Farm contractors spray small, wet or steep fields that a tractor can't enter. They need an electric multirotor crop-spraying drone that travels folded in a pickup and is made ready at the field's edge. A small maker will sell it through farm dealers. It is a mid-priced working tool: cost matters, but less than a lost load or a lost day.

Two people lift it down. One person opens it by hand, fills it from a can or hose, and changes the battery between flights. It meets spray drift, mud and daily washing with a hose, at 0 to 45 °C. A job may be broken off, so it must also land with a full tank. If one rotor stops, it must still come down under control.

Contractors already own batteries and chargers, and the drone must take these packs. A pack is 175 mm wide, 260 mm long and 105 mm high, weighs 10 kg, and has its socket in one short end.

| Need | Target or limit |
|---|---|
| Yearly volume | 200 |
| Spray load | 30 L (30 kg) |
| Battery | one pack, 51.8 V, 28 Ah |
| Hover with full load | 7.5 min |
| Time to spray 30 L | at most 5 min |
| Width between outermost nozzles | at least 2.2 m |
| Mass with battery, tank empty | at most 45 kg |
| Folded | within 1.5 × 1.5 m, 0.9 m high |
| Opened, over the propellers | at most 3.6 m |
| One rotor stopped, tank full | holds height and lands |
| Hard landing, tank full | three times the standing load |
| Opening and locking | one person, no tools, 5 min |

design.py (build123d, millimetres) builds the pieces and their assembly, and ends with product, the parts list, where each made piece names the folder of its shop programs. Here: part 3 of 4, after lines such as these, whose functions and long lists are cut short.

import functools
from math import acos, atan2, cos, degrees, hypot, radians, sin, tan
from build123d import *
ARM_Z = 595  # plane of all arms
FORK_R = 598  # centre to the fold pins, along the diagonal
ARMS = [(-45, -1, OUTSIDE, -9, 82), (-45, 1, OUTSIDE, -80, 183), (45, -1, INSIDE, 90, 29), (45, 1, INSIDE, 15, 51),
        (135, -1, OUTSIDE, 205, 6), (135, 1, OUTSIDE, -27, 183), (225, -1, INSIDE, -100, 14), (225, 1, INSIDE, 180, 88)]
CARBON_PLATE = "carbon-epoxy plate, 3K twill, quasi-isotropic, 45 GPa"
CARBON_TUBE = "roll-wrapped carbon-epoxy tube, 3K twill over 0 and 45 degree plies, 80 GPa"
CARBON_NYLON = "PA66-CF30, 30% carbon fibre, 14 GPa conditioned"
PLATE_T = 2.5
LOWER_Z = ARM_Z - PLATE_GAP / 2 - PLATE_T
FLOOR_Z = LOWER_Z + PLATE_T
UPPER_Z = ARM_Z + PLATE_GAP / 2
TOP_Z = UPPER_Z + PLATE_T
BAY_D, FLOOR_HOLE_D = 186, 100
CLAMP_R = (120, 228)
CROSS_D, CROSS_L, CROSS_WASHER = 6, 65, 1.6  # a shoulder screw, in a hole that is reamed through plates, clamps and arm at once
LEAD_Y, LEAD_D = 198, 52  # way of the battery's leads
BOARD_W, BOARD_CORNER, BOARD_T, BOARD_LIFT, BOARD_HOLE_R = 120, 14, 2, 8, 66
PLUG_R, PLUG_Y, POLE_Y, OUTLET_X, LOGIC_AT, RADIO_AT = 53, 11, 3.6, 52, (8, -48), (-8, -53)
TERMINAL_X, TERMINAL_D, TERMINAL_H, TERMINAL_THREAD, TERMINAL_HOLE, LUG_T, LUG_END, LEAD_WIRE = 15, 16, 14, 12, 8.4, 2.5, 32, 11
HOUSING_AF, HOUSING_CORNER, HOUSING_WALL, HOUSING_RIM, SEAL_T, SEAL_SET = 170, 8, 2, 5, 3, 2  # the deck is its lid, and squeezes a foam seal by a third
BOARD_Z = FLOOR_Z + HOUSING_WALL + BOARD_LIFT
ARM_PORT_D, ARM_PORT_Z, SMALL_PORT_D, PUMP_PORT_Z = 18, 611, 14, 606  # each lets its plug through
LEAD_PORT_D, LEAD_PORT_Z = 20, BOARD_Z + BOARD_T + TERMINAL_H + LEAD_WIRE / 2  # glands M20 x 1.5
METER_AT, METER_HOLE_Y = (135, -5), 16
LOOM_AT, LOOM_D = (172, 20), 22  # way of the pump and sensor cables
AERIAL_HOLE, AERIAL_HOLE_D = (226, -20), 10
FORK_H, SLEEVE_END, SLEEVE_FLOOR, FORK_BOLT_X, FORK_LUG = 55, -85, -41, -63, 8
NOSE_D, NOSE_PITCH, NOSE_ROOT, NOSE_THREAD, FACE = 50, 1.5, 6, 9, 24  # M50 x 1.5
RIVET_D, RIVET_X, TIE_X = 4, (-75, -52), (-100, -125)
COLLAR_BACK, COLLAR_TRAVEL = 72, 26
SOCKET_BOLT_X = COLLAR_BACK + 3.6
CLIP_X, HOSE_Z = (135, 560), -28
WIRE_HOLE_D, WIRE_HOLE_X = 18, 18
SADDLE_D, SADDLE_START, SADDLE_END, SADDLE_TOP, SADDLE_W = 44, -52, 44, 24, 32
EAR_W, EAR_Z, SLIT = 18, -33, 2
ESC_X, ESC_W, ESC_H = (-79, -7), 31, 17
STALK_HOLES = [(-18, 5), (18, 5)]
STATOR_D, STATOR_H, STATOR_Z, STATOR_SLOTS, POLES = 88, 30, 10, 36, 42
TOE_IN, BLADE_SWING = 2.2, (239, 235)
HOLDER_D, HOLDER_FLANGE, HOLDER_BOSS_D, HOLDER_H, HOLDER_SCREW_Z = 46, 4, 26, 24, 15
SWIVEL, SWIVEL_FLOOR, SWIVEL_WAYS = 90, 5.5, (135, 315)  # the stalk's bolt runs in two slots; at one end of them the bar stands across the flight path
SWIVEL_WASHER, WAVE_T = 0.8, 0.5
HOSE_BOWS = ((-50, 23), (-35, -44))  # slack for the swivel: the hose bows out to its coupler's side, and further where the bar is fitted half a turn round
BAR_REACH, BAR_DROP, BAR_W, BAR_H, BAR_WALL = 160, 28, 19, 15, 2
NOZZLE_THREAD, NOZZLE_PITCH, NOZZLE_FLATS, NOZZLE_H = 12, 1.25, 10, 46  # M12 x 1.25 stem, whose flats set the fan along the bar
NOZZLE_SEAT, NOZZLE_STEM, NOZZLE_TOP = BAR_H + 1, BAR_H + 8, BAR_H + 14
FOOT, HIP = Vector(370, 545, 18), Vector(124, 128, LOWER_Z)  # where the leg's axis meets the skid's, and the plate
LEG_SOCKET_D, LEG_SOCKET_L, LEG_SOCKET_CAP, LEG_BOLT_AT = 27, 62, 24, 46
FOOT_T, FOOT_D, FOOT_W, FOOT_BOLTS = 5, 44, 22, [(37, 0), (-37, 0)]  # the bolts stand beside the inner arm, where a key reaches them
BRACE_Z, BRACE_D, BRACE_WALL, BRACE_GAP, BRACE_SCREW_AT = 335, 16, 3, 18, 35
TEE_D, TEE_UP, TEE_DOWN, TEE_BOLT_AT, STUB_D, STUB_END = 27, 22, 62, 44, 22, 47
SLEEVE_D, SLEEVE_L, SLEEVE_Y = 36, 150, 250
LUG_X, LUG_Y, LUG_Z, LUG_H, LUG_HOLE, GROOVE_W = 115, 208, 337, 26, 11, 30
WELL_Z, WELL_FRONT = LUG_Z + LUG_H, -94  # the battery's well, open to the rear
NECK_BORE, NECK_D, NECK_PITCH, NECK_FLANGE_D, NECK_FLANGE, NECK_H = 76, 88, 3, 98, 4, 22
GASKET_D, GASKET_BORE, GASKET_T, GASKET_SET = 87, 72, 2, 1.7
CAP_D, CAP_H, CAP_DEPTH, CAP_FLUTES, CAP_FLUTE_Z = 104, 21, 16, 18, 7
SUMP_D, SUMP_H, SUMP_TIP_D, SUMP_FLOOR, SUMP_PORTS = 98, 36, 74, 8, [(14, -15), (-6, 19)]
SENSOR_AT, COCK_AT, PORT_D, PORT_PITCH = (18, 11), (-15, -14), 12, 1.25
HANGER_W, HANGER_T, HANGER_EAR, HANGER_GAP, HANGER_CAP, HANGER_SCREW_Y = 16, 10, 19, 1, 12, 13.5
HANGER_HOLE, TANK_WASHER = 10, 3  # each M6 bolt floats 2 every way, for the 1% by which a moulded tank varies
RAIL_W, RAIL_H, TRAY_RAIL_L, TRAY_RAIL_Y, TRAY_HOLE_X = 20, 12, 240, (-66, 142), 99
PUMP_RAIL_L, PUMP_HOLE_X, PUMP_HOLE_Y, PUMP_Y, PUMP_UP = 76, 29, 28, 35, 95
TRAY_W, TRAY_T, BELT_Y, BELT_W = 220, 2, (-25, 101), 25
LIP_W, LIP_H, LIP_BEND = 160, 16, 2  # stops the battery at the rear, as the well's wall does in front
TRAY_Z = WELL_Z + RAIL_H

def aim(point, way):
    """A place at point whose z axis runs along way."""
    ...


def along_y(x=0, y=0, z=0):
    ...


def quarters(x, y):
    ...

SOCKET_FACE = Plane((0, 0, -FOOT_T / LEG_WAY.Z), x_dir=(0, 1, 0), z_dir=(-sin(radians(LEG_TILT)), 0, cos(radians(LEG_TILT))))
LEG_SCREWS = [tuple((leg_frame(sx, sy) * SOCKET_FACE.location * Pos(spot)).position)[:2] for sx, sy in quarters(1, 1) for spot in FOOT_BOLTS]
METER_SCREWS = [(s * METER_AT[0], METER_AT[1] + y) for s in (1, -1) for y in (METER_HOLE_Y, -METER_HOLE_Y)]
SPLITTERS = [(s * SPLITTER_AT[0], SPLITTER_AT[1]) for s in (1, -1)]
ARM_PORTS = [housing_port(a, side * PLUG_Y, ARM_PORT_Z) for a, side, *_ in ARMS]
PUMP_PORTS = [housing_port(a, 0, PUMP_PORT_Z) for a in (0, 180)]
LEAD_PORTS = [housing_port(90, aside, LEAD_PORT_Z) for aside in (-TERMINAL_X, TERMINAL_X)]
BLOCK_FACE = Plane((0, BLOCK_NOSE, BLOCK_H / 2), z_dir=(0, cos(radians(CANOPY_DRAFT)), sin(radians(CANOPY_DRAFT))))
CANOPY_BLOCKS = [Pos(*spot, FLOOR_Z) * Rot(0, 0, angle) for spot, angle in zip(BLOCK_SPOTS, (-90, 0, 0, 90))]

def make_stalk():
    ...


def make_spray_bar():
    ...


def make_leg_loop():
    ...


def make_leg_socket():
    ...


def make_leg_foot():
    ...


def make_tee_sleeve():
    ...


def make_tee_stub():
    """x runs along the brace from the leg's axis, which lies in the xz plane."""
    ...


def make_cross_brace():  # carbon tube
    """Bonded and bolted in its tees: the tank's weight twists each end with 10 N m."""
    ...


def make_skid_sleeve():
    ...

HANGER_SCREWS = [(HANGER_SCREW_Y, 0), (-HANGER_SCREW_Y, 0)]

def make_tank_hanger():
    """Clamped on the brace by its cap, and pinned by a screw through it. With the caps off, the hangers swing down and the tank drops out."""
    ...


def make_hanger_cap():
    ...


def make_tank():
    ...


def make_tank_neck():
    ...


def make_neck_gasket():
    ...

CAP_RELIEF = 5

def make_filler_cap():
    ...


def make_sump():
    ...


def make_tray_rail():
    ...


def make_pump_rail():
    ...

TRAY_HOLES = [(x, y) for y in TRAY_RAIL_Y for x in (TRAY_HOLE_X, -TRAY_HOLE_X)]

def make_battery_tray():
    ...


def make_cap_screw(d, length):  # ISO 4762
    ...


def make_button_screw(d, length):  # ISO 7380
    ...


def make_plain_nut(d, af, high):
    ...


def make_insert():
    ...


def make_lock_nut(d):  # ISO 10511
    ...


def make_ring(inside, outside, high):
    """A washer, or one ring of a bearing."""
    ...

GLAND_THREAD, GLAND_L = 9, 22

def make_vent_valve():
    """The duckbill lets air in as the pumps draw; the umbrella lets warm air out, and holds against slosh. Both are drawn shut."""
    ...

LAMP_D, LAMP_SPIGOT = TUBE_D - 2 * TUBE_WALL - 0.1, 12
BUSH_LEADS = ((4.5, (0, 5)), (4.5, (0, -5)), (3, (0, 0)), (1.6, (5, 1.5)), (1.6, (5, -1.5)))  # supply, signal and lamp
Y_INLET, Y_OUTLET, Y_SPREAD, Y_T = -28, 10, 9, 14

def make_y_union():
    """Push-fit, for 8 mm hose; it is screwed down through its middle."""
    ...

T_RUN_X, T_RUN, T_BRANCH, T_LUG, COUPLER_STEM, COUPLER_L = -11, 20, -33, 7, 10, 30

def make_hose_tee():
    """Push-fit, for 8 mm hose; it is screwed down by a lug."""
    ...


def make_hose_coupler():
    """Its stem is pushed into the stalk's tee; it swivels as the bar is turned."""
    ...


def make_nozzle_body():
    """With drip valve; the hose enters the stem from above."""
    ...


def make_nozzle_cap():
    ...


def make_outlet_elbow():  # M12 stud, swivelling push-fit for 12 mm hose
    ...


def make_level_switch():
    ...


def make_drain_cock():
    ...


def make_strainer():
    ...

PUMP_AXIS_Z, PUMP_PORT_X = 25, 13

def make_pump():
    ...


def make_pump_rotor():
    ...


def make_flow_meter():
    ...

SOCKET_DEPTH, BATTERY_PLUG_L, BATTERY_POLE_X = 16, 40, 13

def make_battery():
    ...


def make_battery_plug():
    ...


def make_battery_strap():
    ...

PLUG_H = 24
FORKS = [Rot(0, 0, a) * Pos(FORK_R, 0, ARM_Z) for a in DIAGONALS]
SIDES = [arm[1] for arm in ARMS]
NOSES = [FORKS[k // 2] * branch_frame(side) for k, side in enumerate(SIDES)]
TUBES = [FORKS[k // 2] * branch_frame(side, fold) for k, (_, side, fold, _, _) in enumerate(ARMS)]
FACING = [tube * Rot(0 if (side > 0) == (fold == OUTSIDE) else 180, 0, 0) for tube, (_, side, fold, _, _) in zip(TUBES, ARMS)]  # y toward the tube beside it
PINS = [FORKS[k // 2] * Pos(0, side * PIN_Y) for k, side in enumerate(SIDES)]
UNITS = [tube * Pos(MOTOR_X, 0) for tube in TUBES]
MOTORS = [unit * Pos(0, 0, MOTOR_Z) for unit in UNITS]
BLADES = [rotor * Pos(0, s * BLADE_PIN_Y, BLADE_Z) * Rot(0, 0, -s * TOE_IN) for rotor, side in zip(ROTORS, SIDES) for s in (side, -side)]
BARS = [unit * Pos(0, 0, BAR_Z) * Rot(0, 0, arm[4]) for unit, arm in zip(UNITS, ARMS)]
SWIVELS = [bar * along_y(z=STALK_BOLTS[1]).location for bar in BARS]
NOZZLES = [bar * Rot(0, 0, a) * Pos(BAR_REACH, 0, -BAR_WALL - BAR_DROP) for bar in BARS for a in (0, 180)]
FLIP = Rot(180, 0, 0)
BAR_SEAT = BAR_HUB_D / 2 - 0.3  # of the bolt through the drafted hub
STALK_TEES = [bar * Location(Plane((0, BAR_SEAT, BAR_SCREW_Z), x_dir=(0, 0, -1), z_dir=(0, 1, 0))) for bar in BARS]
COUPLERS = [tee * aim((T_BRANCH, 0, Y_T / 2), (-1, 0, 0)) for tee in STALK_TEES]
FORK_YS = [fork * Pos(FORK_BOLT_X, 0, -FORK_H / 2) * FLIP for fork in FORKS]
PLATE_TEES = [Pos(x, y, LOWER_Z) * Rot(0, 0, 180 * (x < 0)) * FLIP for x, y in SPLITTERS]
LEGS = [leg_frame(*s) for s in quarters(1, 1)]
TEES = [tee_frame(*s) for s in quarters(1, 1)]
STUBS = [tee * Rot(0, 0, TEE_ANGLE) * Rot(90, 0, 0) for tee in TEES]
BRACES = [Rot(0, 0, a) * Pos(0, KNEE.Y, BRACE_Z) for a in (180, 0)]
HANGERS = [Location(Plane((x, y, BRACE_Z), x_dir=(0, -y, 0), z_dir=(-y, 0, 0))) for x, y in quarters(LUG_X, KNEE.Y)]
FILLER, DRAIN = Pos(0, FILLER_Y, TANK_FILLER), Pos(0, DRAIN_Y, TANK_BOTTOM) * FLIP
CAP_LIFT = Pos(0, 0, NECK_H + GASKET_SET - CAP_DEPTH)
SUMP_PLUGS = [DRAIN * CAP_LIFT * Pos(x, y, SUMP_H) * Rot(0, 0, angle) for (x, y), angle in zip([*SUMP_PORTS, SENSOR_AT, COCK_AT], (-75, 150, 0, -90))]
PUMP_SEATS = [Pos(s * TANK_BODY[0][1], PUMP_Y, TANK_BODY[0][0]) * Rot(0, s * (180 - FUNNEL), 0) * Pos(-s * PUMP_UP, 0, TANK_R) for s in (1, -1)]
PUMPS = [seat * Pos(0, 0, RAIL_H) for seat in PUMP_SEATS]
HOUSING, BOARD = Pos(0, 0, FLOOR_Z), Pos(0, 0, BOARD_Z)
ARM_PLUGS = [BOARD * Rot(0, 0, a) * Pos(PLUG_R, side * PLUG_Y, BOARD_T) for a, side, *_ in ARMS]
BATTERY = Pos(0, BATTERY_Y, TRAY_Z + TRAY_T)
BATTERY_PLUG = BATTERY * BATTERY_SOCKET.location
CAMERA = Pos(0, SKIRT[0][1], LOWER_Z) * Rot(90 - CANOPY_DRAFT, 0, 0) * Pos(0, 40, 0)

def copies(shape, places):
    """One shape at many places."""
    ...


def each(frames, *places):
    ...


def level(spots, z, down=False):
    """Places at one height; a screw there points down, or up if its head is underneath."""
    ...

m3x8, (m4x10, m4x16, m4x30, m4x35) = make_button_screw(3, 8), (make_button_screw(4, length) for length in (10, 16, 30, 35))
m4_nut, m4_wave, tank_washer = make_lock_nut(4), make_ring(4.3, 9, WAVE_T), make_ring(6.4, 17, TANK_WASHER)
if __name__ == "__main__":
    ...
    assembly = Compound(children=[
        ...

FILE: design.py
        *copies(make_cap_screw(4, 14), each(UNITS, *level(STALK_HOLES, EAR_Z - HOLDER_FLANGE, True))),  # Holder screw
        *copies(make_ring(4.3, 9, SWIVEL_WASHER), each(SWIVELS, Pos(0, 0, HOLDER_BOSS_D / 2), FLIP * Pos(0, 0, HOLDER_BOSS_D / 2))),  # Swivel washer
        *copies(m4x35, each(SWIVELS, Pos(0, 0, HOLDER_BOSS_D / 2 + SWIVEL_WASHER))),  # Swivel bolt
        *copies(m4_wave, each(SWIVELS, FLIP * Pos(0, 0, HOLDER_BOSS_D / 2 + SWIVEL_WASHER))),  # Swivel spring washer
        *copies(m4_nut, each(SWIVELS, FLIP * Pos(0, 0, HOLDER_BOSS_D / 2 + SWIVEL_WASHER + WAVE_T))),  # Swivel nut
        *copies(make_stalk(), BARS),  # Stalk
        *copies(make_spray_bar(), BARS),  # Spray bar
        *copies(make_hose_tee(), STALK_TEES + PLATE_TEES),  # Hose tee
        *copies(make_hose_coupler(), COUPLERS),  # Hose coupler
        *copies(make_y_union(), FORK_YS),  # Hose union
        *copies(make_button_screw(4, 40), each(STALK_TEES, Pos(0, 0, T_LUG))),  # Bar screw
        *copies(m4_nut, each(STALK_TEES, Pos(0, 0, -2 * BAR_SEAT) * FLIP)),  # Bar nut
        *copies(make_nozzle_body(), NOZZLES),  # Nozzle body
        *copies(make_plain_nut(NOZZLE_THREAD, 17, 5), each(NOZZLES, Pos(0, 0, NOZZLE_SEAT))),  # Nozzle nut
        *copies(make_nozzle_cap(), each(NOZZLES, Pos(0, 0, -NOZZLE_H))),  # Nozzle cap
        # Landing gear
        *copies(make_leg_loop(), [Rot(0, 0, 0), Rot(0, 0, 180)]),  # Leg loop
        *copies(make_skid_sleeve(), [aim((x, y, FOOT.Z), (0, y, 0)) for x, y in quarters(FOOT.X, SLEEVE_Y)]),  # Skid sleeve
        *copies(make_leg_socket(), LEGS),  # Leg socket
        *copies(make_leg_foot(), each(LEGS, SOCKET_FACE.location)),  # Leg foot
        *copies(make_button_screw(5, 16), level(LEG_SCREWS, FLOOR_Z)),  # Foot screw
        *copies(make_lock_nut(5), level(LEG_SCREWS, LOWER_Z - FOOT_T, True)),  # Foot nut
        *copies(make_tee_sleeve(), TEES),  # Tee sleeve
        *copies(make_tee_stub(), STUBS),  # Tee stub
        *copies(m4x35, each(LEGS, along_y(0, LEG_SOCKET_D / 2, -LEG_BOLT_AT).location)),  # Leg bolt
        *copies(m4x35, each(TEES, Pos(-TEE_BOLT_AT, 0, TEE_D / 2))),  # Tee bolt
        *copies(m4_nut, each(LEGS, along_y(0, -LEG_SOCKET_D / 2, -LEG_BOLT_AT).location * FLIP) + each(TEES, Pos(-TEE_BOLT_AT, 0, -TEE_D / 2) * FLIP)),  # Leg nut
        *copies(make_cross_brace(), BRACES),  # Cross brace
        *copies(m4x30, each(STUBS, along_y(BRACE_SCREW_AT, STUB_D / 2).location)),  # Brace screw
        *copies(m4_nut, each(STUBS, along_y(BRACE_SCREW_AT, -STUB_D / 2).location * FLIP)),  # Brace nut
        *copies(make_tank_hanger(), HANGERS),  # Tank hanger
        *copies(make_hanger_cap(), HANGERS),  # Hanger cap
        *copies(m4x30, each(HANGERS, aim((-HANGER_CAP, 0, 0), (-1, 0, 0)))),  # Hanger screw
        *copies(make_button_screw(5, 25), each(HANGERS, *[aim((-HANGER_CAP, y, 0), (-1, 0, 0)) for y, _ in HANGER_SCREWS])),  # Cap screw
        # Tank and pumps
        make_tank(),  # Tank-1
        *copies(make_ring(6.2, 10, LUG_H), level(quarters(LUG_X, LUG_Y), LUG_Z)),  # Tank sleeve

        *copies(tank_washer, [place for z in (LUG_Z + LUG_H, LUG_Z - TANK_WASHER, LUG_Z - 2 * TANK_WASHER - HANGER_T) for place in level(quarters(LUG_X, LUG_Y), z)]),  # Tank washer
        *copies(make_cap_screw(6, 55), level(quarters(LUG_X, LUG_Y), LUG_Z + LUG_H + TANK_WASHER)),  # Tank bolt
        *copies(make_lock_nut(6), level(quarters(LUG_X, LUG_Y), LUG_Z - 2 * TANK_WASHER - HANGER_T, True)),  # Tank nut
        *copies(make_tank_neck(), [FILLER, DRAIN]),  # Tank neck
        *copies(make_neck_gasket(), each([FILLER, DRAIN], Pos(0, 0, NECK_H + GASKET_SET - GASKET_T))),  # Neck gasket
        FILLER * CAP_LIFT * make_filler_cap(),  # Filler cap-1
        FILLER * CAP_LIFT * make_vent_valve(),  # Vent valve-1
        DRAIN * CAP_LIFT * make_sump(),  # Sump-1
        *copies(make_strainer(), [DRAIN, FILLER]),  # Strainer
        *copies(make_outlet_elbow(), SUMP_PLUGS[:2]),  # Outlet elbow
        SUMP_PLUGS[2] * make_level_switch(),  # Level switch-1
        SUMP_PLUGS[3] * make_drain_cock(),  # Drain cock-1
        *copies(make_pump_rail(), each(PUMP_SEATS, Pos(0, PUMP_HOLE_Y), Pos(0, -PUMP_HOLE_Y))),  # Pump rail
        *copies(make_pump(), PUMPS),  # Pump
        *copies(make_pump_rotor(), PUMPS),  # Pump rotor
        *copies(make_insert(), each(PUMPS, *level(quarters(PUMP_HOLE_X, PUMP_HOLE_Y), 0)) + level(TRAY_HOLES, TRAY_Z)),  # Rail insert
        *copies(m4x10, each(PUMPS, *level(quarters(PUMP_HOLE_X, PUMP_HOLE_Y), 3))),  # Pump screw
        *copies(make_flow_meter(), level([(s * METER_AT[0], METER_AT[1]) for s in (1, -1)], LOWER_Z)),  # Flow meter
        *copies(m4x10, level(METER_SCREWS, FLOOR_Z)),  # Meter screw
        *copies(m4x16, level(SPLITTERS, FLOOR_Z)),  # Union screw
        *copies(m4_nut, each(PLATE_TEES, Pos(0, 0, T_LUG))),  # Union nut
        # Battery
        *copies(make_tray_rail(), level([(0, y) for y in TRAY_RAIL_Y], WELL_Z)),  # Tray rail
        Pos(0, 0, TRAY_Z) * make_battery_tray(),  # Battery tray-1
        *copies(m4x10, level(TRAY_HOLES, TRAY_Z + TRAY_T)),  # Tray screw
        BATTERY * make_battery(),  # Battery-1
        BATTERY_PLUG * make_battery_plug(),  # Battery plug-1
        *copies(make_battery_strap(), level([(0, y) for y in BELT_Y], TRAY_Z + TRAY_T)),  # Battery strap
    ])

    def some(piece, *numbers):
        return [f"{piece}-{n}" for n in numbers]

    def of(piece, k, count=1):
        """The copies of a piece that belong to arm, fork or leg k, counted from 0."""
        return some(piece, *range(k * count + 1, (k + 1) * count + 1))

    def one(piece, k):
        return f"{piece}-{k + 1}"

    def at(frame, x=0, y=0, z=0):
        return [round(v, 3) for v in (frame * Pos(x, y, z)).position]

    def way(frame, x=0, y=0, z=0):
        return [round(v, 6) for v in ((frame * Pos(x, y, z)).position - frame.position).normalized()]

    def put(names, direction, travel):
        return {"put": names, "from": list(direction), "travel": travel}

    def made(material, finish, *names, **more):
        return {name: {"folder": name.lower().replace(" ", "_"), "material": material, "finish": finish, **more} for name in names}

    def standard(size, *names, finish="stainless steel"):
        return {name: {"bought": size, "finish": finish} for name in names}

    def unit(what, finish, material, grams, *threads):
        return {"bought": what, "finish": finish, "material": material, "grams": grams, **({"threads": list(threads)} if threads else {})}

    def thread(male, d, pitch, start, end):
        return {"male": male, "d": d, "pitch": pitch, "from": list(start), "to": list(end)}

    def blades_of(k):
        return of("Propeller blade CCW" if SIDES[k] > 0 else "Propeller blade CW", k // 2, 2)

    UP, DOWN, WORLD = (0, 0, 1), (0, 0, -1), Pos()
    ALLOY, CARBON, BLACK = "aluminium 6061-T6", "phenolic laminate", "black anodised"
    MOTOR = "8830 brushless outrunner motor kit, 100 rpm/V, 36 slots 42 poles, 51.8 V, 59 A lasting and 70 A for 30 s, sensorless"
    PUMP = "brushless motor 51.8 V 60 W with driver and diaphragm pump head, 4 L/min at 3 bar"
    pieces = {
        **made(CARBON, "#232427 plastic", "Lower plate", "Upper plate", "Controller deck", ordered_as=CARBON_PLATE),
        **made(CARBON, "#232427 plastic", "Inner arm", "Outer arm", "Cross brace", ordered_as=CARBON_TUBE),
        **made(ALLOY, BLACK, "Root clamp", "Spacer post", "Canopy block", "Mast foot", "Fork", "Arm socket", "Lock collar", "Controller box", "Motor plate",
               "Motor base", "Motor bell", "Hub bar", "Hub strap", "Stalk holder", "Stalk", "Leg loop", "Leg socket", "Leg foot", "Tee sleeve", "Tee stub", "Tank hanger", "Hanger cap"),
        **made(ALLOY, "aluminium", "Bearing spacer"),
        **made("aluminium 7075-T6", "aluminium", "Mast"),
        **made("aluminium 6063-T6", BLACK, "Motor saddle"),
        **made("aluminium 5052-H32", BLACK, "Battery tray"),
        **made("stainless steel 303", "stainless steel", "Motor shaft"),
        **made("aluminium 7075-T6", "grey anodised", "Blade bush"),
        **made("ASA", "#ff6a0a plastic", "Canopy"),
        **made("PA6-GF30", "#39424f plastic", "Propeller blade CW", "Propeller blade CCW", ordered_as=CARBON_NYLON),
        **made("PA12", "black plastic", "Board housing"),
        **made("PA6-GF30", "black plastic", "Spray bar", "Wire hood"),
        **made("HDPE", "white plastic", "Tank", "Tank neck", "Sump", "Tray rail", "Pump rail"),
        **made("HDPE", "black plastic", "Filler cap"),
        **made("rubber EPDM", "black rubber", "Neck gasket"),
        **made("foam", "#38383a foam", "Skid sleeve"),
        **made("FR4", "green", "Power board"),
        **standard("ISO7380 M3x6", "Board screw"),
        **standard("ISO7380 M3x8", "Lid screw", "Housing screw"),
        **standard("ISO7380 M3x30", "Lid bolt"),
        **standard("ISO7380 M4x8", "Box screw, thread lock", "Deck screw"),
        **standard("ISO7380 M4x10", "Post screw", "Block screw", "Canopy screw", "Mast screw", "Motor screw, thread lock", "Meter screw", "Pump screw", "Tray screw"),
        **standard("ISO7380 M4x16", "Pinch screw", "Union screw"),
        **standard("ISO7380 M4x30", "Brace screw", "Hanger screw"),
        **standard("ISO7380 M4x35", "Leg bolt", "Tee bolt", "Swivel bolt"),
        **standard("ISO7380 M4x40", "Bar screw"),
        **standard("ISO7380 M5x10", "Shaft screw, thread lock"),
        **standard("ISO7380 M5x16", "Foot screw"),
        **standard("ISO7380 M5x25", "Cap screw"),
        **standard("ISO7380 M6x30", "Blade screw, thread lock"),
        **standard("ISO4762 M3x50", "Saddle bolt", finish="blackened steel"),
        **standard("ISO4762 M4x14", "Hub screw, thread lock", "Holder screw"),
        **standard("ISO4762 M4x50", "Socket bolt", finish="blackened steel"),
        **standard("ISO4762 M4x70", "Clamp bolt"),
        **standard("ISO4762 M4x75", "Fork bolt"),
        **standard("ISO4762 M6x55", "Tank bolt"),
        **standard("ISO4762 M8x12", "Terminal screw"),
        **standard("ISO2338 3x6", "Mast dowel"),
        **standard("INSERT M4x8", "Rail insert", finish="brass"),
        **standard("ISO10511 M3", "Lid nut", "Saddle nut"),
        **standard("ISO10511 M4", "Clamp nut", "Fork nut", "Socket nut", "Bar nut", "Leg nut", "Brace nut", "Union nut", "Swivel nut"),
        **standard("ISO7040 M5", "Fold nut", "Cross nut", "Foot nut"),
        **standard("ISO7040 M6", "Tank nut"),
        **standard("ISO7089 M6", "Cross washer"),
        **standard("DIN137 M4", "Canopy spring washer", "Swivel spring washer"),
        **standard("DIN137 M8", "Terminal spring washer"),
        **standard("ORING 44x1.5", "Collar ring", finish="black rubber"),
        **standard("NYLON M4", "Swivel washer", finish="black plastic"),
        **standard("BEARING 6001", "Bearing outer ring", "Bearing inner ring", finish="steel"),
        "Shaft washer": unit("large washer ISO 7093 M5", "stainless steel", "stainless steel 304", 1.5),
        "Tank washer": unit("heavy washer DIN 7349 M6", "stainless steel", "stainless steel 304", 4.6),
        "Tank sleeve": unit("spacer sleeve 10 x 6.2 x 26", "stainless steel", "stainless steel 304", 10),
        "Fold pin": unit("shoulder screw ISO 7379 6 x 55, M5", "stainless steel", "stainless steel 304", 16, thread(True, 5, 0.8, (0, 0, -FORK_H), (0, 0, -FORK_H - 9.5))),
        "Cross bolt": unit("shoulder screw ISO 7379 6 x 65, M5", "stainless steel", "stainless steel 304", 18, thread(True, 5, 0.8, (0, 0, -CROSS_L), (0, 0, -CROSS_L - 9.5))),
        "Blade spring washer": unit("wave spring washer 17 x 23, crest to crest, 3 high when free, 60 N at 1.5", "stainless steel", "stainless spring steel 301", 1),
        "Friction washer": unit("nylon thrust washer 16.2 x 24 x 1", "black plastic", "PA6", 0.3),
        "Fork rivet": {**unit("blind rivet ISO 15983 4 x 8", "stainless steel", "stainless steel 304", 1.2), "set": True},
        "Deck nut": unit("knurled broaching nut M4 for laminate", "stainless steel", "stainless steel 304", 1, thread(False, 4, 0.7, (0, 0, 1.5), (0, 0, -2))),
        "Arm clip": {**unit("plastic-coated spring clip for two 40 mm tubes, 33 N", "black plastic", "stainless spring steel 301", 38), "flexible": True},
        "Arm rest": unit("rubber saddle buffer for 40 mm tubes", "black rubber", "rubber EPDM", 4),
        "Cable tie": unit("cable tie 4.8 x 300, weatherproof", "black plastic", "PA6", 1.5),
        "Power terminal": unit("solder-in power bush M8, 250 A lasting and 500 A for 30 s", "tin", "brass C360", 19, thread(False, 8, 1.25, (0, 0, TERMINAL_H), (0, 0, TERMINAL_H - TERMINAL_THREAD))),
        "Cable lug": unit("crimp ring lug 25 mm2, M8", "tin", "copper", 12),
        "Lead gland": unit("cable gland M20 x 1.5, IP68, for 6 to 12 mm", "black plastic", "PA6", 9, thread(True, LEAD_PORT_D, 1.5, (0, 0, 0), (0, 0, -GLAND_THREAD))),
        "Gland nut": unit("lock nut M20 x 1.5", "black plastic", "PA6", 1.5, thread(False, LEAD_PORT_D, 1.5, (0, 0, 0), (0, 0, 5))),
        "Housing seal": unit("self-adhesive closed-cell EPDM foam seal 5 x 3", "grey foam", "foam", 1.2),
        "Board standoff": unit("hexagon standoff M3 x 8", "brass", "brass C360", 1.3, thread(False, 3, 0.5, (0, 0, 0), (0, 0, BOARD_LIFT))),
        "Motor stator": unit(MOTOR, "copper", "electrical steel M270-35A", 530),
        "Motor rotor": unit(MOTOR, "steel", "steel", 187),
        "Speed controller": unit("potted brushless speed controller 14S 80 A, IP67, with flying leads and lamp output", "dark green plastic", "FR4", 90),
        "Position lamp": unit("LED position lamp 12 V 2 W for 40 mm tube", "clear", "PC", 22),
        "Flight controller": unit("flight controller for sprayers 5 V 3 W, IP65, with gyroscopes, barometer, CAN, a settable cap on the total current, two supply inputs, current-limited sensor ports and ten outputs", "aluminium", "aluminium", 85),
        "Damping pad": unit("self-adhesive damping pad 50 x 70 x 4", "grey foam", "foam", 4),
        "Receiver": unit("radio control and video receiver 7 to 72 V 2 W, IP67, with 5 V outputs for a camera and a flight controller", "black plastic", "ABS", 22),
        "Antenna": unit("GNSS antenna with compass 5 V", "white plastic", "ASA", 38),
        "Camera": unit("pilot's camera 5 V 1 W, IP67", "black plastic", "ASA", 16),
        "Arm plug": unit("XT60 connector pair 60 A", "yellow plastic", "PA6", 7),
        "Battery": unit("lithium battery 14S 51.8 V 28 Ah 20C with protection, 500 A fuse, thermistor and CAN gauge", "#b9bcc0 plastic", "PC", 10000),
        "Battery plug": unit("keyed, latching anti-spark battery plug with CAN pins, 300 A lasting and 500 A for 30 s", "red plastic", "PA6", 95),
        "Battery strap": unit("hook-and-loop strap 25 x 700", "black fabric", "fabric", 18),
        "Pump": unit(PUMP, "black plastic", "PP", 270),
        "Pump rotor": unit(PUMP, "black anodised", "aluminium", 90),
        "Flow meter": unit("turbine flow meter 5 V, 8 mm push-fit", "black plastic", "acetal (POM)", 45, *[thread(False, 4, 0.7, (0, y, 0), (0, y, -9)) for y in (METER_HOLE_Y, -METER_HOLE_Y)]),
        "Level switch": unit("optical level sensor 5 V, M12 with O-ring", "black plastic", "PP", 8, thread(True, PORT_D, PORT_PITCH, (0, 0, 0), (0, 0, -SUMP_FLOOR))),
        "Outlet elbow": unit("push-fit elbow M12 with O-ring for 12 mm hose", "#2456c8 plastic", "acetal (POM)", 6, thread(True, PORT_D, PORT_PITCH, (0, 0, 0), (0, 0, -SUMP_FLOOR))),
        "Drain cock": unit("miniature ball valve M12 with O-ring and 10 mm hose barb", "black plastic", "PP", 12, thread(True, PORT_D, PORT_PITCH, (0, 0, 0), (0, 0, -SUMP_FLOOR))),
        "Strainer": unit("basket strainer 76 mm, 50 mesh", "stainless steel", "PP", 20),
        "Hose coupler": unit("push-fit swivel coupler with stem, for 8 mm hose", "black plastic", "acetal (POM)", 4),
        "Hose union": unit("push-fit Y union for 8 mm hose", "#2456c8 plastic", "acetal (POM)", 12),
        "Hose tee": unit("push-fit tee for 8 mm hose", "#2456c8 plastic", "acetal (POM)", 10),
        "Cable bush": unit("rubber sealing grommet for five leads and an 18 mm hole", "black rubber", "rubber EPDM", 2),
        **{f"{name} grommet": unit(f"slit rubber sealing grommet for {leads} and a hole of {hole} mm", "black rubber", "rubber EPDM", 1.2)
           for name, leads, hole in (("Arm", "two 4.5 mm leads", ARM_PORT_D), ("Pump", "a 5 mm cable", SMALL_PORT_D), ("Deck", "two 3 mm cables", SMALL_PORT_D))},
        **{f"{name} grommet": unit(f"rubber grommet for a {hole} mm hole", "black rubber", "rubber EPDM", grams)
           for name, hole, grams in (("Lead", LEAD_D, 4), ("Loom", LOOM_D, 1.5), ("Aerial", AERIAL_HOLE_D, 0.6))},
        "Vent valve": unit("two-way umbrella and duckbill valve 22 mm, opens inward at 3 mbar and outward at 15 mbar", "black rubber", "silicone", 1),
        "Hose clip": unit("hose clip for 40 mm tube and 8 mm hose", "black plastic", "PA6", 3),
        "Nozzle body": unit("nozzle body with drip valve, M12 stem with flats, 8 mm push-fit", "black plastic", "acetal (POM)", 26, thread(True, NOZZLE_THREAD, NOZZLE_PITCH, (0, 0, 0), (0, 0, NOZZLE_STEM))),
        "Nozzle nut": unit("plastic nut M12 x 1.25", "black plastic", "acetal (POM)", 1, thread(False, NOZZLE_THREAD, NOZZLE_PITCH, (0, 0, 0), (0, 0, 5))),
        "Nozzle cap": unit("bayonet nozzle cap with flat-fan tip 110-015", "#e0281e plastic", "acetal (POM)", 8),
    }

    pieces["Tank neck"]["threads"] = [thread(True, NECK_D, NECK_PITCH, (0, 0, NECK_FLANGE + 5), (0, 0, NECK_H))]
    pieces["Filler cap"]["threads"] = pieces["Sump"]["threads"] = [thread(False, NECK_D, NECK_PITCH, (0, 0, 0), (0, 0, CAP_DEPTH - CAP_RELIEF))]

    ARM_PARTS = {"Arm socket": 1, "Socket bolt": 1, "Socket nut": 1, "Outer arm": 1, "Hose clip": 2, "Arm rest": 1, "Position lamp": 1, "Motor saddle": 1, "Pinch screw": 2, "Saddle bolt": 1, "Saddle nut": 1,
                 "Controller box": 1, "Box screw, thread lock": 4, "Cable bush": 1, "Speed controller": 1, "Motor plate": 1, "Lid screw": 4, "Lid bolt": 2, "Lid nut": 2, "Wire hood": 1,
                 "Motor base": 1, "Motor screw, thread lock": 4, "Motor stator": 1, "Bearing outer ring": 2, "Stalk holder": 1, "Holder screw": 2}
    BAR_PARTS = {"Stalk": 1, "Swivel bolt": 1, "Swivel washer": 2, "Swivel spring washer": 1, "Swivel nut": 1, "Spray bar": 1, "Hose tee": 1, "Hose coupler": 1,
                 "Bar screw": 1, "Bar nut": 1, "Nozzle body": 2, "Nozzle nut": 2, "Nozzle cap": 2}
    ROTOR_PARTS = {"Motor shaft": 1, "Bearing inner ring": 2, "Bearing spacer": 1, "Shaft washer": 1, "Shaft screw, thread lock": 1, "Motor bell": 1, "Motor rotor": 1, "Hub bar": 1, "Hub screw, thread lock": 4,
                   "Blade bush": 2, "Blade spring washer": 2, "Friction washer": 4, "Hub strap": 1, "Blade screw, thread lock": 2}
    OUTER_OF = {2: 1, 3: 4, 6: 5, 7: 0}  # an inside arm opens after the one that lies outside it
    CLIP_OF = {k: of("Arm clip", j) for j, k in enumerate(OUTER_OF)}
    CLIPPED = {k: [*CLIP_OF[inner], one("Outer arm", outer)] for inner, outer in OUTER_OF.items() for k in (inner, outer)}
    BLADES_ASIDE = {4: {"rotor 4": 115}, 5: {"rotor 6": 10}}  # crossed blades are turned out of the way by hand
    SWIVEL_ENDS = [[-(arm[4] % 180), SWIVEL - arm[4] % 180] for arm in ARMS]  # the bar along its arm, and across it
    bodies, joints, stops, drives, joins = {"frame": []}, [], [], [], []
    for k, (_, side, fold, _, _) in enumerate(ARMS):
        n = k + 1
        first = {f"fold {OUTER_OF[k] + 1}": ARMS[OUTER_OF[k]][2]} if k in OUTER_OF else {}
        opened = {**first, f"fold {n}": fold}
        first.update(BLADES_ASIDE.get(k, {}))
        bodies[f"arm {n}"] = [copy for piece, count in ARM_PARTS.items() for copy in of(piece, k, count)] + CLIP_OF.get(k, [])
        bodies[f"collar {n}"] = of("Lock collar", k) + of("Collar ring", k)
        bodies[f"rotor {n}"] = [copy for piece, count in ROTOR_PARTS.items() for copy in of(piece, k, count)]
        bodies[f"bar {n}"] = [copy for piece, count in BAR_PARTS.items() for copy in of(piece, k, count)]
        # A clip and two rests hold each pair of folded arms; opened, an arm is locked by its collar. The collar slides 13 mm, and is screwed home over the other 13
        joints += [{"name": f"fold {n}", "type": "hinge", "on": "frame", "moves": f"arm {n}", "at": at(PINS[k]), "axis": [0, 0, -side], "range": [0, fold], "after": first,
                    "holds_by": CLIPPED[k]},
                   {"name": f"lock {n}", "type": "turn-slide", "on": f"arm {n}", "moves": f"collar {n}", "at": at(TUBES[k], COLLAR_BACK), "axis": way(TUBES[k], -1),
                    "range": [0, COLLAR_TRAVEL], "after": opened, "holds_by": [one("Collar ring", k), one("Arm socket", k)]},
                   {"name": f"rotor {n}", "type": "hinge", "on": f"arm {n}", "moves": f"rotor {n}", "at": at(MOTORS[k]), "axis": [0, 0, side], "after": opened},
                   {"name": f"swivel {n}", "type": "hinge", "on": f"arm {n}", "moves": f"bar {n}", "at": at(SWIVELS[k]), "axis": [0, 0, 1], "range": SWIVEL_ENDS[k], "after": opened,
                    "holds_by": [one("Swivel washer", 2 * k + 1), one("Stalk holder", k)]}]
        stops += [{"joint": f"swivel {n}", "at": end, "between": [one("Swivel bolt", k), one("Stalk holder", k)]} for end in SWIVEL_ENDS[k]]
        stops.append({"joint": f"fold {n}", "at": fold, "between": [one("Arm socket", k), one("Fork", k // 2)]})
        drives.append({"joint": f"rotor {n}", "by": [one("Motor stator", k), one("Motor rotor", k)], "rated": 5.5, "peak": 6.5, "speed": 30000})  # 84 N and 3.5 N m in a loaded hover, 155 N at 3,900 rpm
        for j, (blade, s) in enumerate(zip(blades_of(k), (side, -side))):
            name = f"blade {n}{'ab'[j]}"
            bodies[name] = [blade]
            joints.append({"name": name, "type": "hinge", "on": f"rotor {n}", "moves": name, "at": at(BLADES[2 * k + j]), "axis": [0, 0, s], "range": [0, BLADE_SWING[j]],
                           "after": opened, "holds_by": [one("Friction washer", 4 * k + 2 * j), blade]})
        joins += [[one("Outer arm", k), one("Arm socket", k), "glue"], [one("Motor saddle", k), one("Outer arm", k), "clamp"], [one("Position lamp", k), one("Outer arm", k), "glue"],
                  [one("Speed controller", k), one("Controller box", k), "glue"], [one("Cable bush", k), one("Controller box", k), "press"], [one("Wire hood", k), one("Motor plate", k), "glue"],
                  [one("Arm rest", k), one("Outer arm", k), "glue"], [one("Motor stator", k), one("Motor base", k), "glue"], [one("Motor rotor", k), one("Motor bell", k), "glue"],
                  [one("Arm plug", k), "Power board-1", "solder"],  # only the socket is soldered, and its plug pulls out
                  [one("Hose coupler", k), one("Hose tee", k), "press"],  # the tee's collet holds the stem
                  *[[clip, one("Outer arm", k), "clamp"] for clip in of("Hose clip", k, 2) + CLIP_OF.get(k, [])],
                  *[[ring, one("Motor base", k), "glue"] for ring in of("Bearing outer ring", k, 2)],  # retaining compound
                  *[[cap, body, "press"] for cap, body in zip(of("Nozzle cap", k, 2), of("Nozzle body", k, 2))]]  # a quarter-turn bayonet
    for k in range(4):
        joins += [[one("Inner arm", k), one("Fork", k), "glue"], [one("Tee stub", k), one("Tee sleeve", k), "weld"], [one("Leg socket", k), one("Leg foot", k), "weld"],
                  [one("Cross brace", k // 2), one("Tee stub", k), "glue"], [one("Skid sleeve", k), one("Leg loop", k % 2), "glue"], [one("Pump rail", k), "Tank-1", "weld"],
                  *[[one(half, k), one("Cross brace", k // 2), "clamp"] for half in ("Tank hanger", "Hanger cap")],
                  *[[clamp, one("Inner arm", k), "glue"] for clamp in of("Root clamp", k, 2) + of("Root clamp", k + 4, 2)],
                  *[[rivet, one("Fork", k), "stake"] for rivet in of("Fork rivet", k, 4)], *[[tie, one("Inner arm", k), "tie"] for tie in of("Cable tie", k, 2)]]
    for k in range(2):
        bodies[f"pump {k + 1}"] = of("Pump rotor", k)
        joints.append({"name": f"pump {k + 1}", "type": "hinge", "on": "frame", "moves": f"pump {k + 1}", "at": at(PUMPS[k], 0, 30, PUMP_AXIS_Z), "axis": [0, 1, 0]})
        drives.append({"joint": f"pump {k + 1}", "by": [one("Pump", k), one("Pump rotor", k)], "rated": 0.15, "peak": 0.3, "speed": 18000})
        joins += [[one("Tank neck", k), "Tank-1", "weld"], [one("Tray rail", k), "Tank-1", "weld"], [one("Power terminal", k), "Power board-1", "solder"],
                  *[[insert, one("Pump rail", 2 * k + (j < 2)), "press"] for j, insert in enumerate(of("Rail insert", k, 4))],
                  *[[insert, one("Tray rail", k), "press"] for insert in of("Rail insert", 4 + k, 2)],
                  [one("Battery strap", k), "Battery-1", "tie"]]  # hook and loop
    joins += [[nut, "Upper plate-1", "press"] for nut in of("Deck nut", 0, 8)] + [["Mast dowel-1", "Mast foot-1", "press"], ["Housing seal-1", "Board housing-1", "glue"]]
    joins += [["Damping pad-1", "Controller deck-1", "glue"], ["Flight controller-1", "Damping pad-1", "glue"], ["Receiver-1", "Controller deck-1", "glue"], ["Mast-1", "Mast foot-1", "glue"],
              ["Antenna-1", "Mast-1", "glue"], ["Camera-1", "Canopy-1", "glue"], ["Battery plug-1", "Battery-1", "press"]]  # the plug holds by its sprung contacts and two latches
    bodies["cap"] = ["Filler cap-1", "Vent valve-1"]
    joints.append({"name": "filler cap", "type": "screw", "on": "frame", "moves": "cap", "at": at(FILLER), "axis": [0, 0, 1], "pitch": NECK_PITCH, "range": [0, 1800], "comes_out": True})

    # ---- Order of assembly
    def arm_steps(k):
        tube, outward, inward, bar = TUBES[k], way(TUBES[k], 1), way(TUBES[k], -1), way(BARS[k], 0, 1)
        bearings = list(zip(of("Bearing outer ring", k, 2), of("Bearing inner ring", k, 2)))
        motor = [{"put": of("Motor base", k)}, put(list(bearings[1]), DOWN, 50), put(of("Bearing spacer", k), DOWN, 40), put(list(bearings[0]), DOWN, 15), put(of("Motor stator", k), UP, 40),
                 put(of("Motor shaft", k), UP, 55), put(of("Shaft washer", k), DOWN, 10), put(of("Shaft screw, thread lock", k), DOWN, 20),
                 {"group": f"bell {k + 1}", "steps": [{"put": of("Motor bell", k)}, put(of("Motor rotor", k), DOWN, 40)]}, put([f"@bell {k + 1}"], UP, 50),
                 put(of("Hub bar", k), UP, 15), put(of("Hub screw, thread lock", k, 4), UP, 25)]
        lid = [{"put": of("Motor plate", k)}, put(of("Wire hood", k), UP, 20), {"group": f"motor {k + 1}", "steps": motor}, put([f"@motor {k + 1}"], UP, 20),
               put(of("Motor screw, thread lock", k, 4), DOWN, 15)]
        collar = [{"put": of("Lock collar", k)}, put(of("Collar ring", k), outward, 10)]
        left, right, across = way(tube, 0, 1), way(tube, 0, -1), way(BARS[k], 0, -1)
        clips, washers = of("Hose clip", k, 2), of("Swivel washer", k, 2)
        return [{"put": of("Arm socket", k)}, {"group": f"lock {k + 1}", "steps": collar}, put([f"@lock {k + 1}"], outward, 80),
                put(of("Outer arm", k), outward, 70), put(of("Socket bolt", k), UP, 60), put(of("Socket nut", k), DOWN, 15),
                put(clips[:1], outward, 600), *[put([clip], outward, 340) for clip in CLIP_OF.get(k, [])], put(clips[1:], outward, 160),
                put(of("Arm rest", k), way(FACING[k], 0, 1), 10), put(of("Motor saddle", k), outward, 110),
                put(of("Position lamp", k), outward, 20), put(of("Controller box", k), UP, 20), put(of("Box screw, thread lock", k, 4), UP, 35),
                put(of("Cable bush", k) + of("Speed controller", k), UP, 30), {"group": f"lid {k + 1}", "steps": lid}, put([f"@lid {k + 1}"], UP, 20), put(of("Lid screw", k, 4), UP, 60),
                put(of("Lid nut", k, 2), outward, 20), put(of("Lid bolt", k, 2), DOWN, 70), put(of("Saddle bolt", k), right, 60), put(of("Saddle nut", k), left, 15), put(of("Pinch screw", k, 2), right, 35),
                put(of("Stalk holder", k), DOWN, 15), put(of("Holder screw", k, 2), DOWN, 35), put(of("Stalk", k), DOWN, 30), put(washers[:1], bar, 15), put(of("Swivel bolt", k), bar, 45),
                *[put(part, across, 15) for part in (washers[1:], of("Swivel spring washer", k), of("Swivel nut", k))],
                put(of("Spray bar", k), DOWN, 40), put(of("Hose tee", k), bar, 20), put(of("Bar screw", k), bar, 45), put(of("Bar nut", k), across, 15), put(of("Hose coupler", k), UP, 12),
                put(of("Nozzle body", k, 2), DOWN, 35), put(of("Nozzle nut", k, 2), UP, 20), put(of("Nozzle cap", k, 2), DOWN, 15)]

    def propeller_steps(k):
        washers = of("Friction washer", k, 4)
        return [put(of("Blade bush", k, 2), UP, 30), put(of("Blade spring washer", k, 2), UP, 30), put(washers[::2], UP, 30), *[put([blade], UP, 60) for blade in blades_of(k)],
                put(washers[1::2], UP, 30), put(of("Hub strap", k), UP, 30), put(of("Blade screw, thread lock", k, 2), UP, 45)]

    def leg_steps(side):
        steps = [{"put": of("Leg loop", side)}, {"put": some("Skid sleeve", side + 1, side + 3), "along": one("Leg loop", side)}]
        for k in (side, side + 2):
            steps += [{"group": f"tee {k + 1}", "steps": [{"put": of("Tee sleeve", k)}, put(of("Tee stub", k), way(STUBS[k], 1), 20)]}, put([f"@tee {k + 1}"], way(LEGS[k], z=1), 380),
                      put(of("Tee bolt", k), way(TEES[k], z=1), 45), put(of("Leg nut", k + 4), way(TEES[k], z=-1), 15),
                      {"group": f"foot {k + 1}", "steps": [{"put": of("Leg socket", k)}, put(of("Leg foot", k), UP, 10)]}, put([f"@foot {k + 1}"], way(LEGS[k], z=1), 45),
                      put(of("Leg bolt", k), way(LEGS[k], y=1), 45), put(of("Leg nut", k), way(LEGS[k], y=-1), 15)]
        return steps

    def nut_steps(k):
        """Under the root of an inner arm; the inner nuts go in past the leg's socket."""
        nuts, washers, cross = of("Clamp nut", k, 4), of("Cross washer", k + 4, 2), of("Cross nut", k, 2)
        out = Vector(way(FORKS[k], 1))
        inner, outer = [[0, 0, -35], [out.X * 250, 0, 0]], [[0, 0, -12], list(out * 120)]
        return [{"put": names, "path": path} for names, path in ((washers[:1], inner), (cross[:1], inner), (nuts[:2], inner), (washers[1:], outer), (cross[1:], outer), (nuts[2:], outer))]

    def every(piece, count):
        return of(piece, 0, count)

    # The tank's welds are tried for leaks under water at 0.2 bar before the pumps go on, in a cage that backs well, roof, funnel and bottom.
    tank = [{"put": ["Tank-1"]}, put(["Tank neck-1", *every("Tray rail", 2)], UP, 150), put(["Tank neck-2"], DOWN, 30), put(["Strainer-1"], DOWN, 30), put(["Neck gasket-2"], DOWN, 15),
            put(["Sump-1"], DOWN, 30), put([*every("Outlet elbow", 2), "Level switch-1", "Drain cock-1"], DOWN, 25), put(["Strainer-2"], UP, 30), put(["Neck gasket-1"], UP, 15),
            {"group": "vented cap", "steps": [{"put": ["Filler cap-1"]}, put(["Vent valve-1"], UP, 30)]}, put(["@vented cap"], UP, 30),
            put(of("Rail insert", 2, 4), UP, 130), put(["Battery tray-1"], UP, 130), put(every("Tray screw", 4), UP, 130)]
    for k in range(2):
        out = way(PUMPS[k], z=1)
        tank += [put(of("Pump rail", k, 2), out, 30), put(of("Rail insert", k, 4), out, 15), put(of("Pump", k) + of("Pump rotor", k), out, 30), put(of("Pump screw", k, 4), out, 60)]
    tank += [put(every("Tank sleeve", 4), UP, 110), put(every("Tank washer", 4), UP, 90)]
    order = [{"group": "legs 1", "steps": leg_steps(0)}, {"put": ["@legs 1"]}, put(every("Cross brace", 2), (-1, 0, 0), 60), {"group": "legs 2", "steps": leg_steps(1)}, put(["@legs 2"], (-1, 0, 0), 150)]
    for k, tee in enumerate(TEES):
        order += [put(of("Brace screw", k), way(tee, z=1), 35), put(of("Brace nut", k), way(tee, z=-1), 12)]
    housing = [{"put": ["Board housing-1"]}, put(["Housing seal-1"], UP, 10)]
    for piece, ports in (("Arm grommet", ARM_PORTS), ("Pump grommet", PUMP_PORTS), ("Lead gland", LEAD_PORTS)):
        housing += [put(of(piece, k), way(port, z=1), 15) for k, port in enumerate(ports)]
    housing.append(put(every("Gland nut", 2), (0, -1, 0), 12))
    board = [{"put": ["Power board-1"]}, put(every("Arm plug", 8) + every("Power terminal", 2), UP, 20)]
    floor = [{"put": ["Lower plate-1"]}, put(["Lead grommet-1", *every("Loom grommet", 2)], UP, 10), put(every("Spacer post", 8) + every("Canopy block", 4), UP, 20),
             {"group": "housing", "steps": housing}, put(["@housing"], UP, 70), put(every("Board standoff", 4), UP, 70),
             put(every("Post screw", 8) + every("Block screw", 4) + every("Housing screw", 4), DOWN, 20), {"group": "board", "steps": board}, put(["@board"], UP, 70),
             put(every("Board screw", 4) + every("Cable lug", 2), UP, 70), put(every("Terminal spring washer", 2), UP, 70), put(every("Terminal screw", 2), UP, 70),
             put(every("Flow meter", 2) + some("Hose tee", 9, 10), DOWN, 20), put(every("Meter screw", 4) + every("Union screw", 2), UP, 70), put(every("Union nut", 2), DOWN, 20)]
    order += [{"group": "floor", "steps": floor}, put(["@floor"], UP, 60)]
    order += [put(of("Foot nut", k), (0, y / abs(y), 0), 140) for k, (_, y) in enumerate(LEG_SCREWS)]
    order.append(put(every("Foot screw", 8), UP, 70))
    for k, fork in enumerate(FORKS):
        rivets = of("Fork rivet", k, 4)
        steps = [{"put": of("Inner arm", k)}, put(of("Root clamp", k, 2), DOWN, 30), put(of("Root clamp", k + 4, 2), UP, 30), put(of("Fork", k), way(fork, 1), 55), put(of("Fork bolt", k), UP, 85),
                 put(rivets[:2], way(fork, 0, 1), 15), put(rivets[2:], way(fork, 0, -1), 15), put(of("Hose union", k), DOWN, 30), put(of("Fork nut", k), DOWN, 15),
                 {"put": of("Cable tie", k, 2), "in_place": "tied"}]
        order += [{"group": f"inner arm {k + 1}", "steps": steps}, put([f"@inner arm {k + 1}"], UP, 70)]
    roof = [{"put": ["Upper plate-1"]}, put(every("Deck nut", 8), DOWN, 10), {"group": "mast foot", "steps": [{"put": ["Mast foot-1"]}, put(["Mast dowel-1"], DOWN, 10)]},
            put(["@mast foot"], UP, 20), put(["Aerial grommet-1"], UP, 20), put(["Mast screw-1"], DOWN, 20)]
    order += [{"group": "roof", "steps": roof}, put(["@roof"], UP, 30), put(of("Post screw", 1, 8) + every("Clamp bolt", 16) + every("Cross washer", 8), UP, 80), put(every("Cross bolt", 8), UP, 80),
              *[step for k in range(4) for step in nut_steps(k)], {"group": "tank", "steps": tank}, {"put": ["@tank"], "path": [[0, 0, -50], [0, 25, 0], [0, 0, -520]]}, put(of("Tank washer", 1, 4), DOWN, 60)]
    for k, hanger in enumerate(HANGERS):
        out = way(hanger, -1)
        order += [{"put": of("Tank hanger", k), "turn": {"at": at(hanger), "axis": way(hanger, z=1), "angle": -90}, "from": list(DOWN), "travel": 30},
                  put(of("Hanger cap", k), out, 20), put(of("Hanger screw", k) + of("Cap screw", k, 2), out, 35)]
    order += [put(every("Tank bolt", 4), UP, 130), put(of("Tank washer", 2, 4), DOWN, 20), put(every("Tank nut", 4), DOWN, 20)]
    for k in [*OUTER_OF, *OUTER_OF.values()]:
        aside = Vector(way(TUBES[k], 0, -SIDES[k]))
        order += [{"group": f"folding arm {k + 1}", "steps": arm_steps(k)}, {"put": [f"@folding arm {k + 1}"], "path": [list(aside * 3), list(aside * 250)]},
                  put(of("Fold pin", k), UP, 75), put(of("Fold nut", k), DOWN, 15)]
    deck = [{"put": ["Controller deck-1"]}, put(["Damping pad-1", "Receiver-1", "Deck grommet-1"], UP, 20), put(["Flight controller-1"], UP, 20)]  # it goes on once the arms are plugged in
    order += [{"group": "deck", "steps": deck}, put(["@deck"], UP, 30), put(every("Deck screw", 8), UP, 30)]
    order += [put(["Mast-1"], UP, 30), put(["Antenna-1"], UP, 20), put(["Canopy-1"], UP, 220)]
    for k, place in enumerate(CANOPY_BLOCKS):
        order += [put(of(piece, k), way(place * BLOCK_FACE.location, z=1), 15) for piece in ("Canopy spring washer", "Canopy screw")]
    order.append(put(["Camera-1"], way(CAMERA, z=1), 15))
    order += [step for k in range(8) for step in propeller_steps(k)]
    order += [{"put": ["Battery-1"], "path": [[0, 0, LIP_H + 2], [0, 330, 0]]}, {"put": every("Battery strap", 2), "in_place": "threaded"}, put(["Battery plug-1"], (0, 1, 0), 40)]

    # ---- Supply and signals
    # 51.8 V, 186 A in a loaded hover and at most 400 A, where the flight controller caps all drives together: battery with 500 A fuse, keyed anti-spark plug (the hard isolation),
    #   two 4 AWG leads with a slack loop, glands that grip them, crimped lugs on the board's M8 terminals.
    #   Each speed controller, 23 A in hover and 60 A peak: an XT60 on the board and a 12 AWG pair through inner arm, fork and outer arm.
    #   Each motor, 37 A in hover and 68 A peak: three 14 AWG phase wires from its controller. Each lamp: two wires from the controller's 12 V output.
    #   Each pump, 1.2 A, and the receiver, 0.06 A, which feeds the camera: a fused XT30 outlet on the board and a two-core cable.
    # 5 V, 0.8 A of the 1 A that the board's converter gives, by a latching plug: flight controller. The receiver's own converter feeds its second input.
    #   Antenna, flow meters and level switch hang on the controller's current-limited ports.
    # Signals: one two-core lead from the flight controller to each speed controller and pump, and from the receiver. The handset disarms all drives.
    #   The controller lands on a low battery: it reads the pack's voltage from a divider on the board, and its current, charge and temperature over CAN, through the plug.
    def stop(body, frame, point, direction):
        return [body, at(frame, *point), way(frame, *direction)]

    def fixed(point, direction, frame=WORLD):
        return stop("frame", frame, point, direction)

    def cable(d, finish, *through):
        return {"d": d, "finish": finish, "through": list(through)}

    ON, BACK, AFT, FORE = (1, 0, 0), (-1, 0, 0), (0, 1, 0), (0, -1, 0)
    RED, DARK, HOSE = "red rubber", "black rubber", "#dfe4e8 plastic"
    FC_Z, BOARD_TOP, RISER_R = TOP_Z + PLATE_T + 12, BOARD_Z + BOARD_T, (HOUSING_AF + BAY_D) / 4 + 0.5  # signal leads rise between housing and upper plate

    def up_to_deck(angle, aside, z=FC_Z):
        """Between the plates toward the housing, up its outside, and in over the deck."""
        frame = Rot(0, 0, angle)
        return [fixed((RISER_R + 12, aside, UPPER_Z - 12), BACK, frame), fixed((RISER_R, aside, UPPER_Z), UP, frame), fixed((RISER_R, aside, z - 12), UP, frame), fixed((RISER_R - 12, aside, z), BACK, frame)]

    def through_port(frame, x=0, way=1):
        """Through a grommet or gland of the housing, outward or inward."""
        return [fixed((x, 0, z), (0, 0, way), HOUSING * frame) for z in (-2, HOUSING_WALL + 2)[::way]]

    def through_arm(k, z, y):
        """Along the inner arm, across the fold and up to the speed controller."""
        arm, side, fork = f"arm {k + 1}", SIDES[k], FORKS[k // 2]
        return [fixed((CLAMP_R[1] - FORK_R, side * 10, z), ON, fork), fixed((SLEEVE_FLOOR, side * 10, z), ON, fork), fixed((-3, 0, z), ON, NOSES[k]),
                stop(arm, TUBES[k], (FACE + 2, 0, z), ON), stop(arm, TUBES[k], (SOCKET_BOLT_X, 7, z), ON), stop(arm, UNITS[k], (-110, y, z / 2), ON),
                stop(arm, UNITS[k], (WIRE_HOLE_X - 17, y, 0), ON), stop(arm, UNITS[k], (WIRE_HOLE_X, y, 17), UP), stop(arm, UNITS[k], (WIRE_HOLE_X, y, 27), UP),
                stop(arm, UNITS[k], (WIRE_HOLE_X - 14, y, 40.5), BACK), stop(arm, UNITS[k], (ESC_X[1], y, 40), BACK)]

    cables = []

    for k, side in enumerate(SIDES):
        arm, bar, fork, (x, y, _) = f"arm {k + 1}", f"bar {k + 1}", FORKS[k // 2], NOSES[k].position
        for colour, pole, z, lane in ((RED, POLE_Y, 5, 5), (DARK, -POLE_Y, 0.2, -5)):
            cables.append(cable(4.5, colour, fixed((0, pole, PLUG_H), UP, ARM_PLUGS[k]), fixed((14, pole, PLUG_H + 13), ON, ARM_PLUGS[k]), *through_port(ARM_PORTS[k], pole), *through_arm(k, z, lane)))
        sx, riser = 1 if x > 0 else -1, [fixed((r - FORK_R, side * aside, z - ARM_Z), way_on, fork) for r, aside, z, way_on in (
            (RISER_R - 12, 3, FC_Z, ON), (RISER_R, 3, FC_Z - 12, DOWN), (RISER_R, 3, ARM_Z + 8, DOWN), (RISER_R + 12, 4, ARM_Z - 4, ON), (CLAMP_R[0] - 3, 8, ARM_Z - 4, ON))]
        cables.append(cable(3, "white rubber", fixed((sx * 31, (1 if y > 0 else -1) * (30 if abs(y) > abs(x) else 18), FC_Z), (sx, 0, 0)), *riser, *through_arm(k, -4.2, 0)))
        cables += [cable(3.2, DARK, stop(arm, MOTORS[k], (-68, lane, -7), UP), stop(arm, MOTORS[k], (-58, lane, 2.5), ON),
                         stop(arm, MOTORS[k], (-45, lane, 2), ON), stop(arm, MOTORS[k], (-36, lane, STATOR_Z - 3), (1, 0, 1.5))) for lane in (-3.4, 0, 3.4)]
        for colour, (d, (ahead, lane)) in zip((RED, DARK), BUSH_LEADS[3:]):
            lamp_x = WIRE_HOLE_X + ahead
            cables.append(cable(d, colour, stop(arm, UNITS[k], (ESC_X[1], 1.6 * lane, 42), ON), stop(arm, UNITS[k], (lamp_x - 14, 1.6 * lane, 42), ON), stop(arm, UNITS[k], (lamp_x, lane, 28), DOWN),
                                stop(arm, UNITS[k], (lamp_x, lane, 12), DOWN), stop(arm, UNITS[k], (SADDLE_END - LAMP_SPIGOT, lane, 3), ON)))
        bow_x, bow_y = HOSE_BOWS[ARMS[k][4] // 180]
        bow = stop(arm, UNITS[k], (bow_x, bow_y, HOSE_Z), (1, 0.2 if bow_y > 0 else -0.2, -0.4))
        cables.append(cable(8, HOSE, fixed((Y_OUTLET, -side * Y_SPREAD, Y_T / 2), ON, FORK_YS[k // 2]), fixed((-12, side * 12, -42), (4, side, -0.5), fork), stop(arm, TUBES[k], (66, 0, -46), ON),
                            *[stop(arm, TUBES[k], (station, 0, HOSE_Z), ON) for station in (CLIP_X[0] - 4, CLIP_X[1] + 4)], bow, stop(bar, COUPLERS[k], (0, 0, COUPLER_L), DOWN)))
        cables += [cable(8, HOSE, stop(bar, STALK_TEES[k], (T_RUN_X, s * T_RUN, Y_T / 2), (0, s, 0)), stop(bar, BARS[k], (-s * (BAR_REACH - 36), 4, 33), (-s, -0.1, 0)),
                         stop(bar, NOZZLES[2 * k + (s > 0)], (0, 0, NOZZLE_TOP), DOWN)) for s in (1, -1)]

    def from_battery(x):
        """Out of the plug, round a slack loop and up through the lower plate."""
        _, y, z = at(BATTERY_PLUG, z=BATTERY_PLUG_L)
        return [fixed((x, y, z), AFT), fixed((x, y + 20, z), AFT), fixed((x, y + 63, z + 43), UP), fixed((x, LEAD_Y + 36, z + 84), FORE), fixed((x, LEAD_Y, z + 120), UP), fixed((x, LEAD_Y, LOWER_Z), UP)]

    for k, (s, colour) in enumerate(((1, RED), (-1, DARK))):
        cables.append(cable(LEAD_WIRE, colour, *from_battery(s * BATTERY_POLE_X), fixed((s * BATTERY_POLE_X, LEAD_Y - 34, LEAD_PORT_Z), FORE),
                            fixed((s * TERMINAL_X, HOUSING_AF / 2 + GLAND_L, LEAD_PORT_Z), FORE), fixed((s * TERMINAL_X, LUG_END, LEAD_PORT_Z), FORE)))
    cables.append(cable(3, DARK, *from_battery(0), fixed((0, LEAD_Y - 48, UPPER_Z - 12), FORE), *up_to_deck(90, 0, FC_Z + 6), fixed((0, 37, FC_Z + 6), FORE)))
    for k, s in enumerate((1, -1)):
        pump, tee, meter, (x, y) = PUMPS[k], PLATE_TEES[k], Pos(s * METER_AT[0], METER_AT[1], LOWER_Z - 7), LOOM_AT
        cables.append(cable(8, HOSE, fixed((-s * PUMP_PORT_X, -62, PUMP_AXIS_Z), FORE, pump), fixed((s * 228, -62, 232), (s, 0.3, 1)), fixed((s * 247, 20, 310), (0, 0.6, 1)), fixed((s * 246, 70, 420), (0, 0.3, 1)),
                            fixed((s * 160, 95, 530), (-s, -0.3, 0.8)), fixed((0, 36, 0), FORE, meter)))
        cables.append(cable(8, HOSE, fixed((0, -36, 0), FORE, meter), fixed((T_BRANCH, 0, Y_T / 2), ON, tee)))
        cables.append(cable(8, HOSE, fixed((T_RUN_X, s * T_RUN, Y_T / 2), (0, s, 0), tee), fixed((290 - FORK_R, 0, -42), ON, FORKS[3 * k]),
                            *[fixed((station, 0, Y_T / 2), ON, FORK_YS[3 * k]) for station in (TIE_X[1] - FORK_BOLT_X - 10, Y_INLET)]))
        cables.append(cable(8, HOSE, fixed((T_RUN_X, -s * T_RUN, Y_T / 2), (0, -s, 0), tee), fixed((s * 200, 120, LOWER_Z - 9), AFT), fixed((320 - FORK_R, 0, -42), ON, FORKS[k + 1]),
                            *[fixed((station, 0, Y_T / 2), ON, FORK_YS[k + 1]) for station in (TIE_X[1] - FORK_BOLT_X - 10, Y_INLET)]))
        for d, lane, end in ((5, 0, [*through_port(PUMP_PORTS[k], way=-1), fixed((s * (OUTLET_X + 16), 0, PUMP_PORT_Z), (-s, 0, 0)), fixed((s * OUTLET_X, 0, BOARD_TOP + 10), DOWN),
                                     fixed((s * OUTLET_X, 0, BOARD_TOP), DOWN)]),
                             (3, 5, [*up_to_deck(180 * k, s * 5), fixed((s * 31, 6, FC_Z), (-s, 0, 0))])):
            cables.append(cable(d, DARK, fixed((-s * 22, 10 + lane, PUMP_AXIS_Z), (-s, 0, 0), pump), fixed((s * 244, 85 + lane, 300), (0, 0.3, 1)), fixed((s * 244, 90 + lane, 425), UP),
                                fixed((s * x, y + lane, LOWER_Z - 5), UP), fixed((s * x, y + lane, LOWER_Z + 8), UP), *end))
        cables.append(cable(3, DARK, fixed((s * 14, 6, -12), (s, 0, 0), meter), fixed((s * (x - 3), y - 5, LOWER_Z), UP), fixed((s * 130, -5, 604), (-s, 0, 0.3)),
                            *up_to_deck(180 * k, -s * 5), fixed((s * 31, -6, FC_Z), (-s, 0, 0))))
    inlet = [fixed((s * PUMP_PORT_X, -62, PUMP_AXIS_Z), AFT, pump) for s, pump in zip((1, -1), PUMPS)]
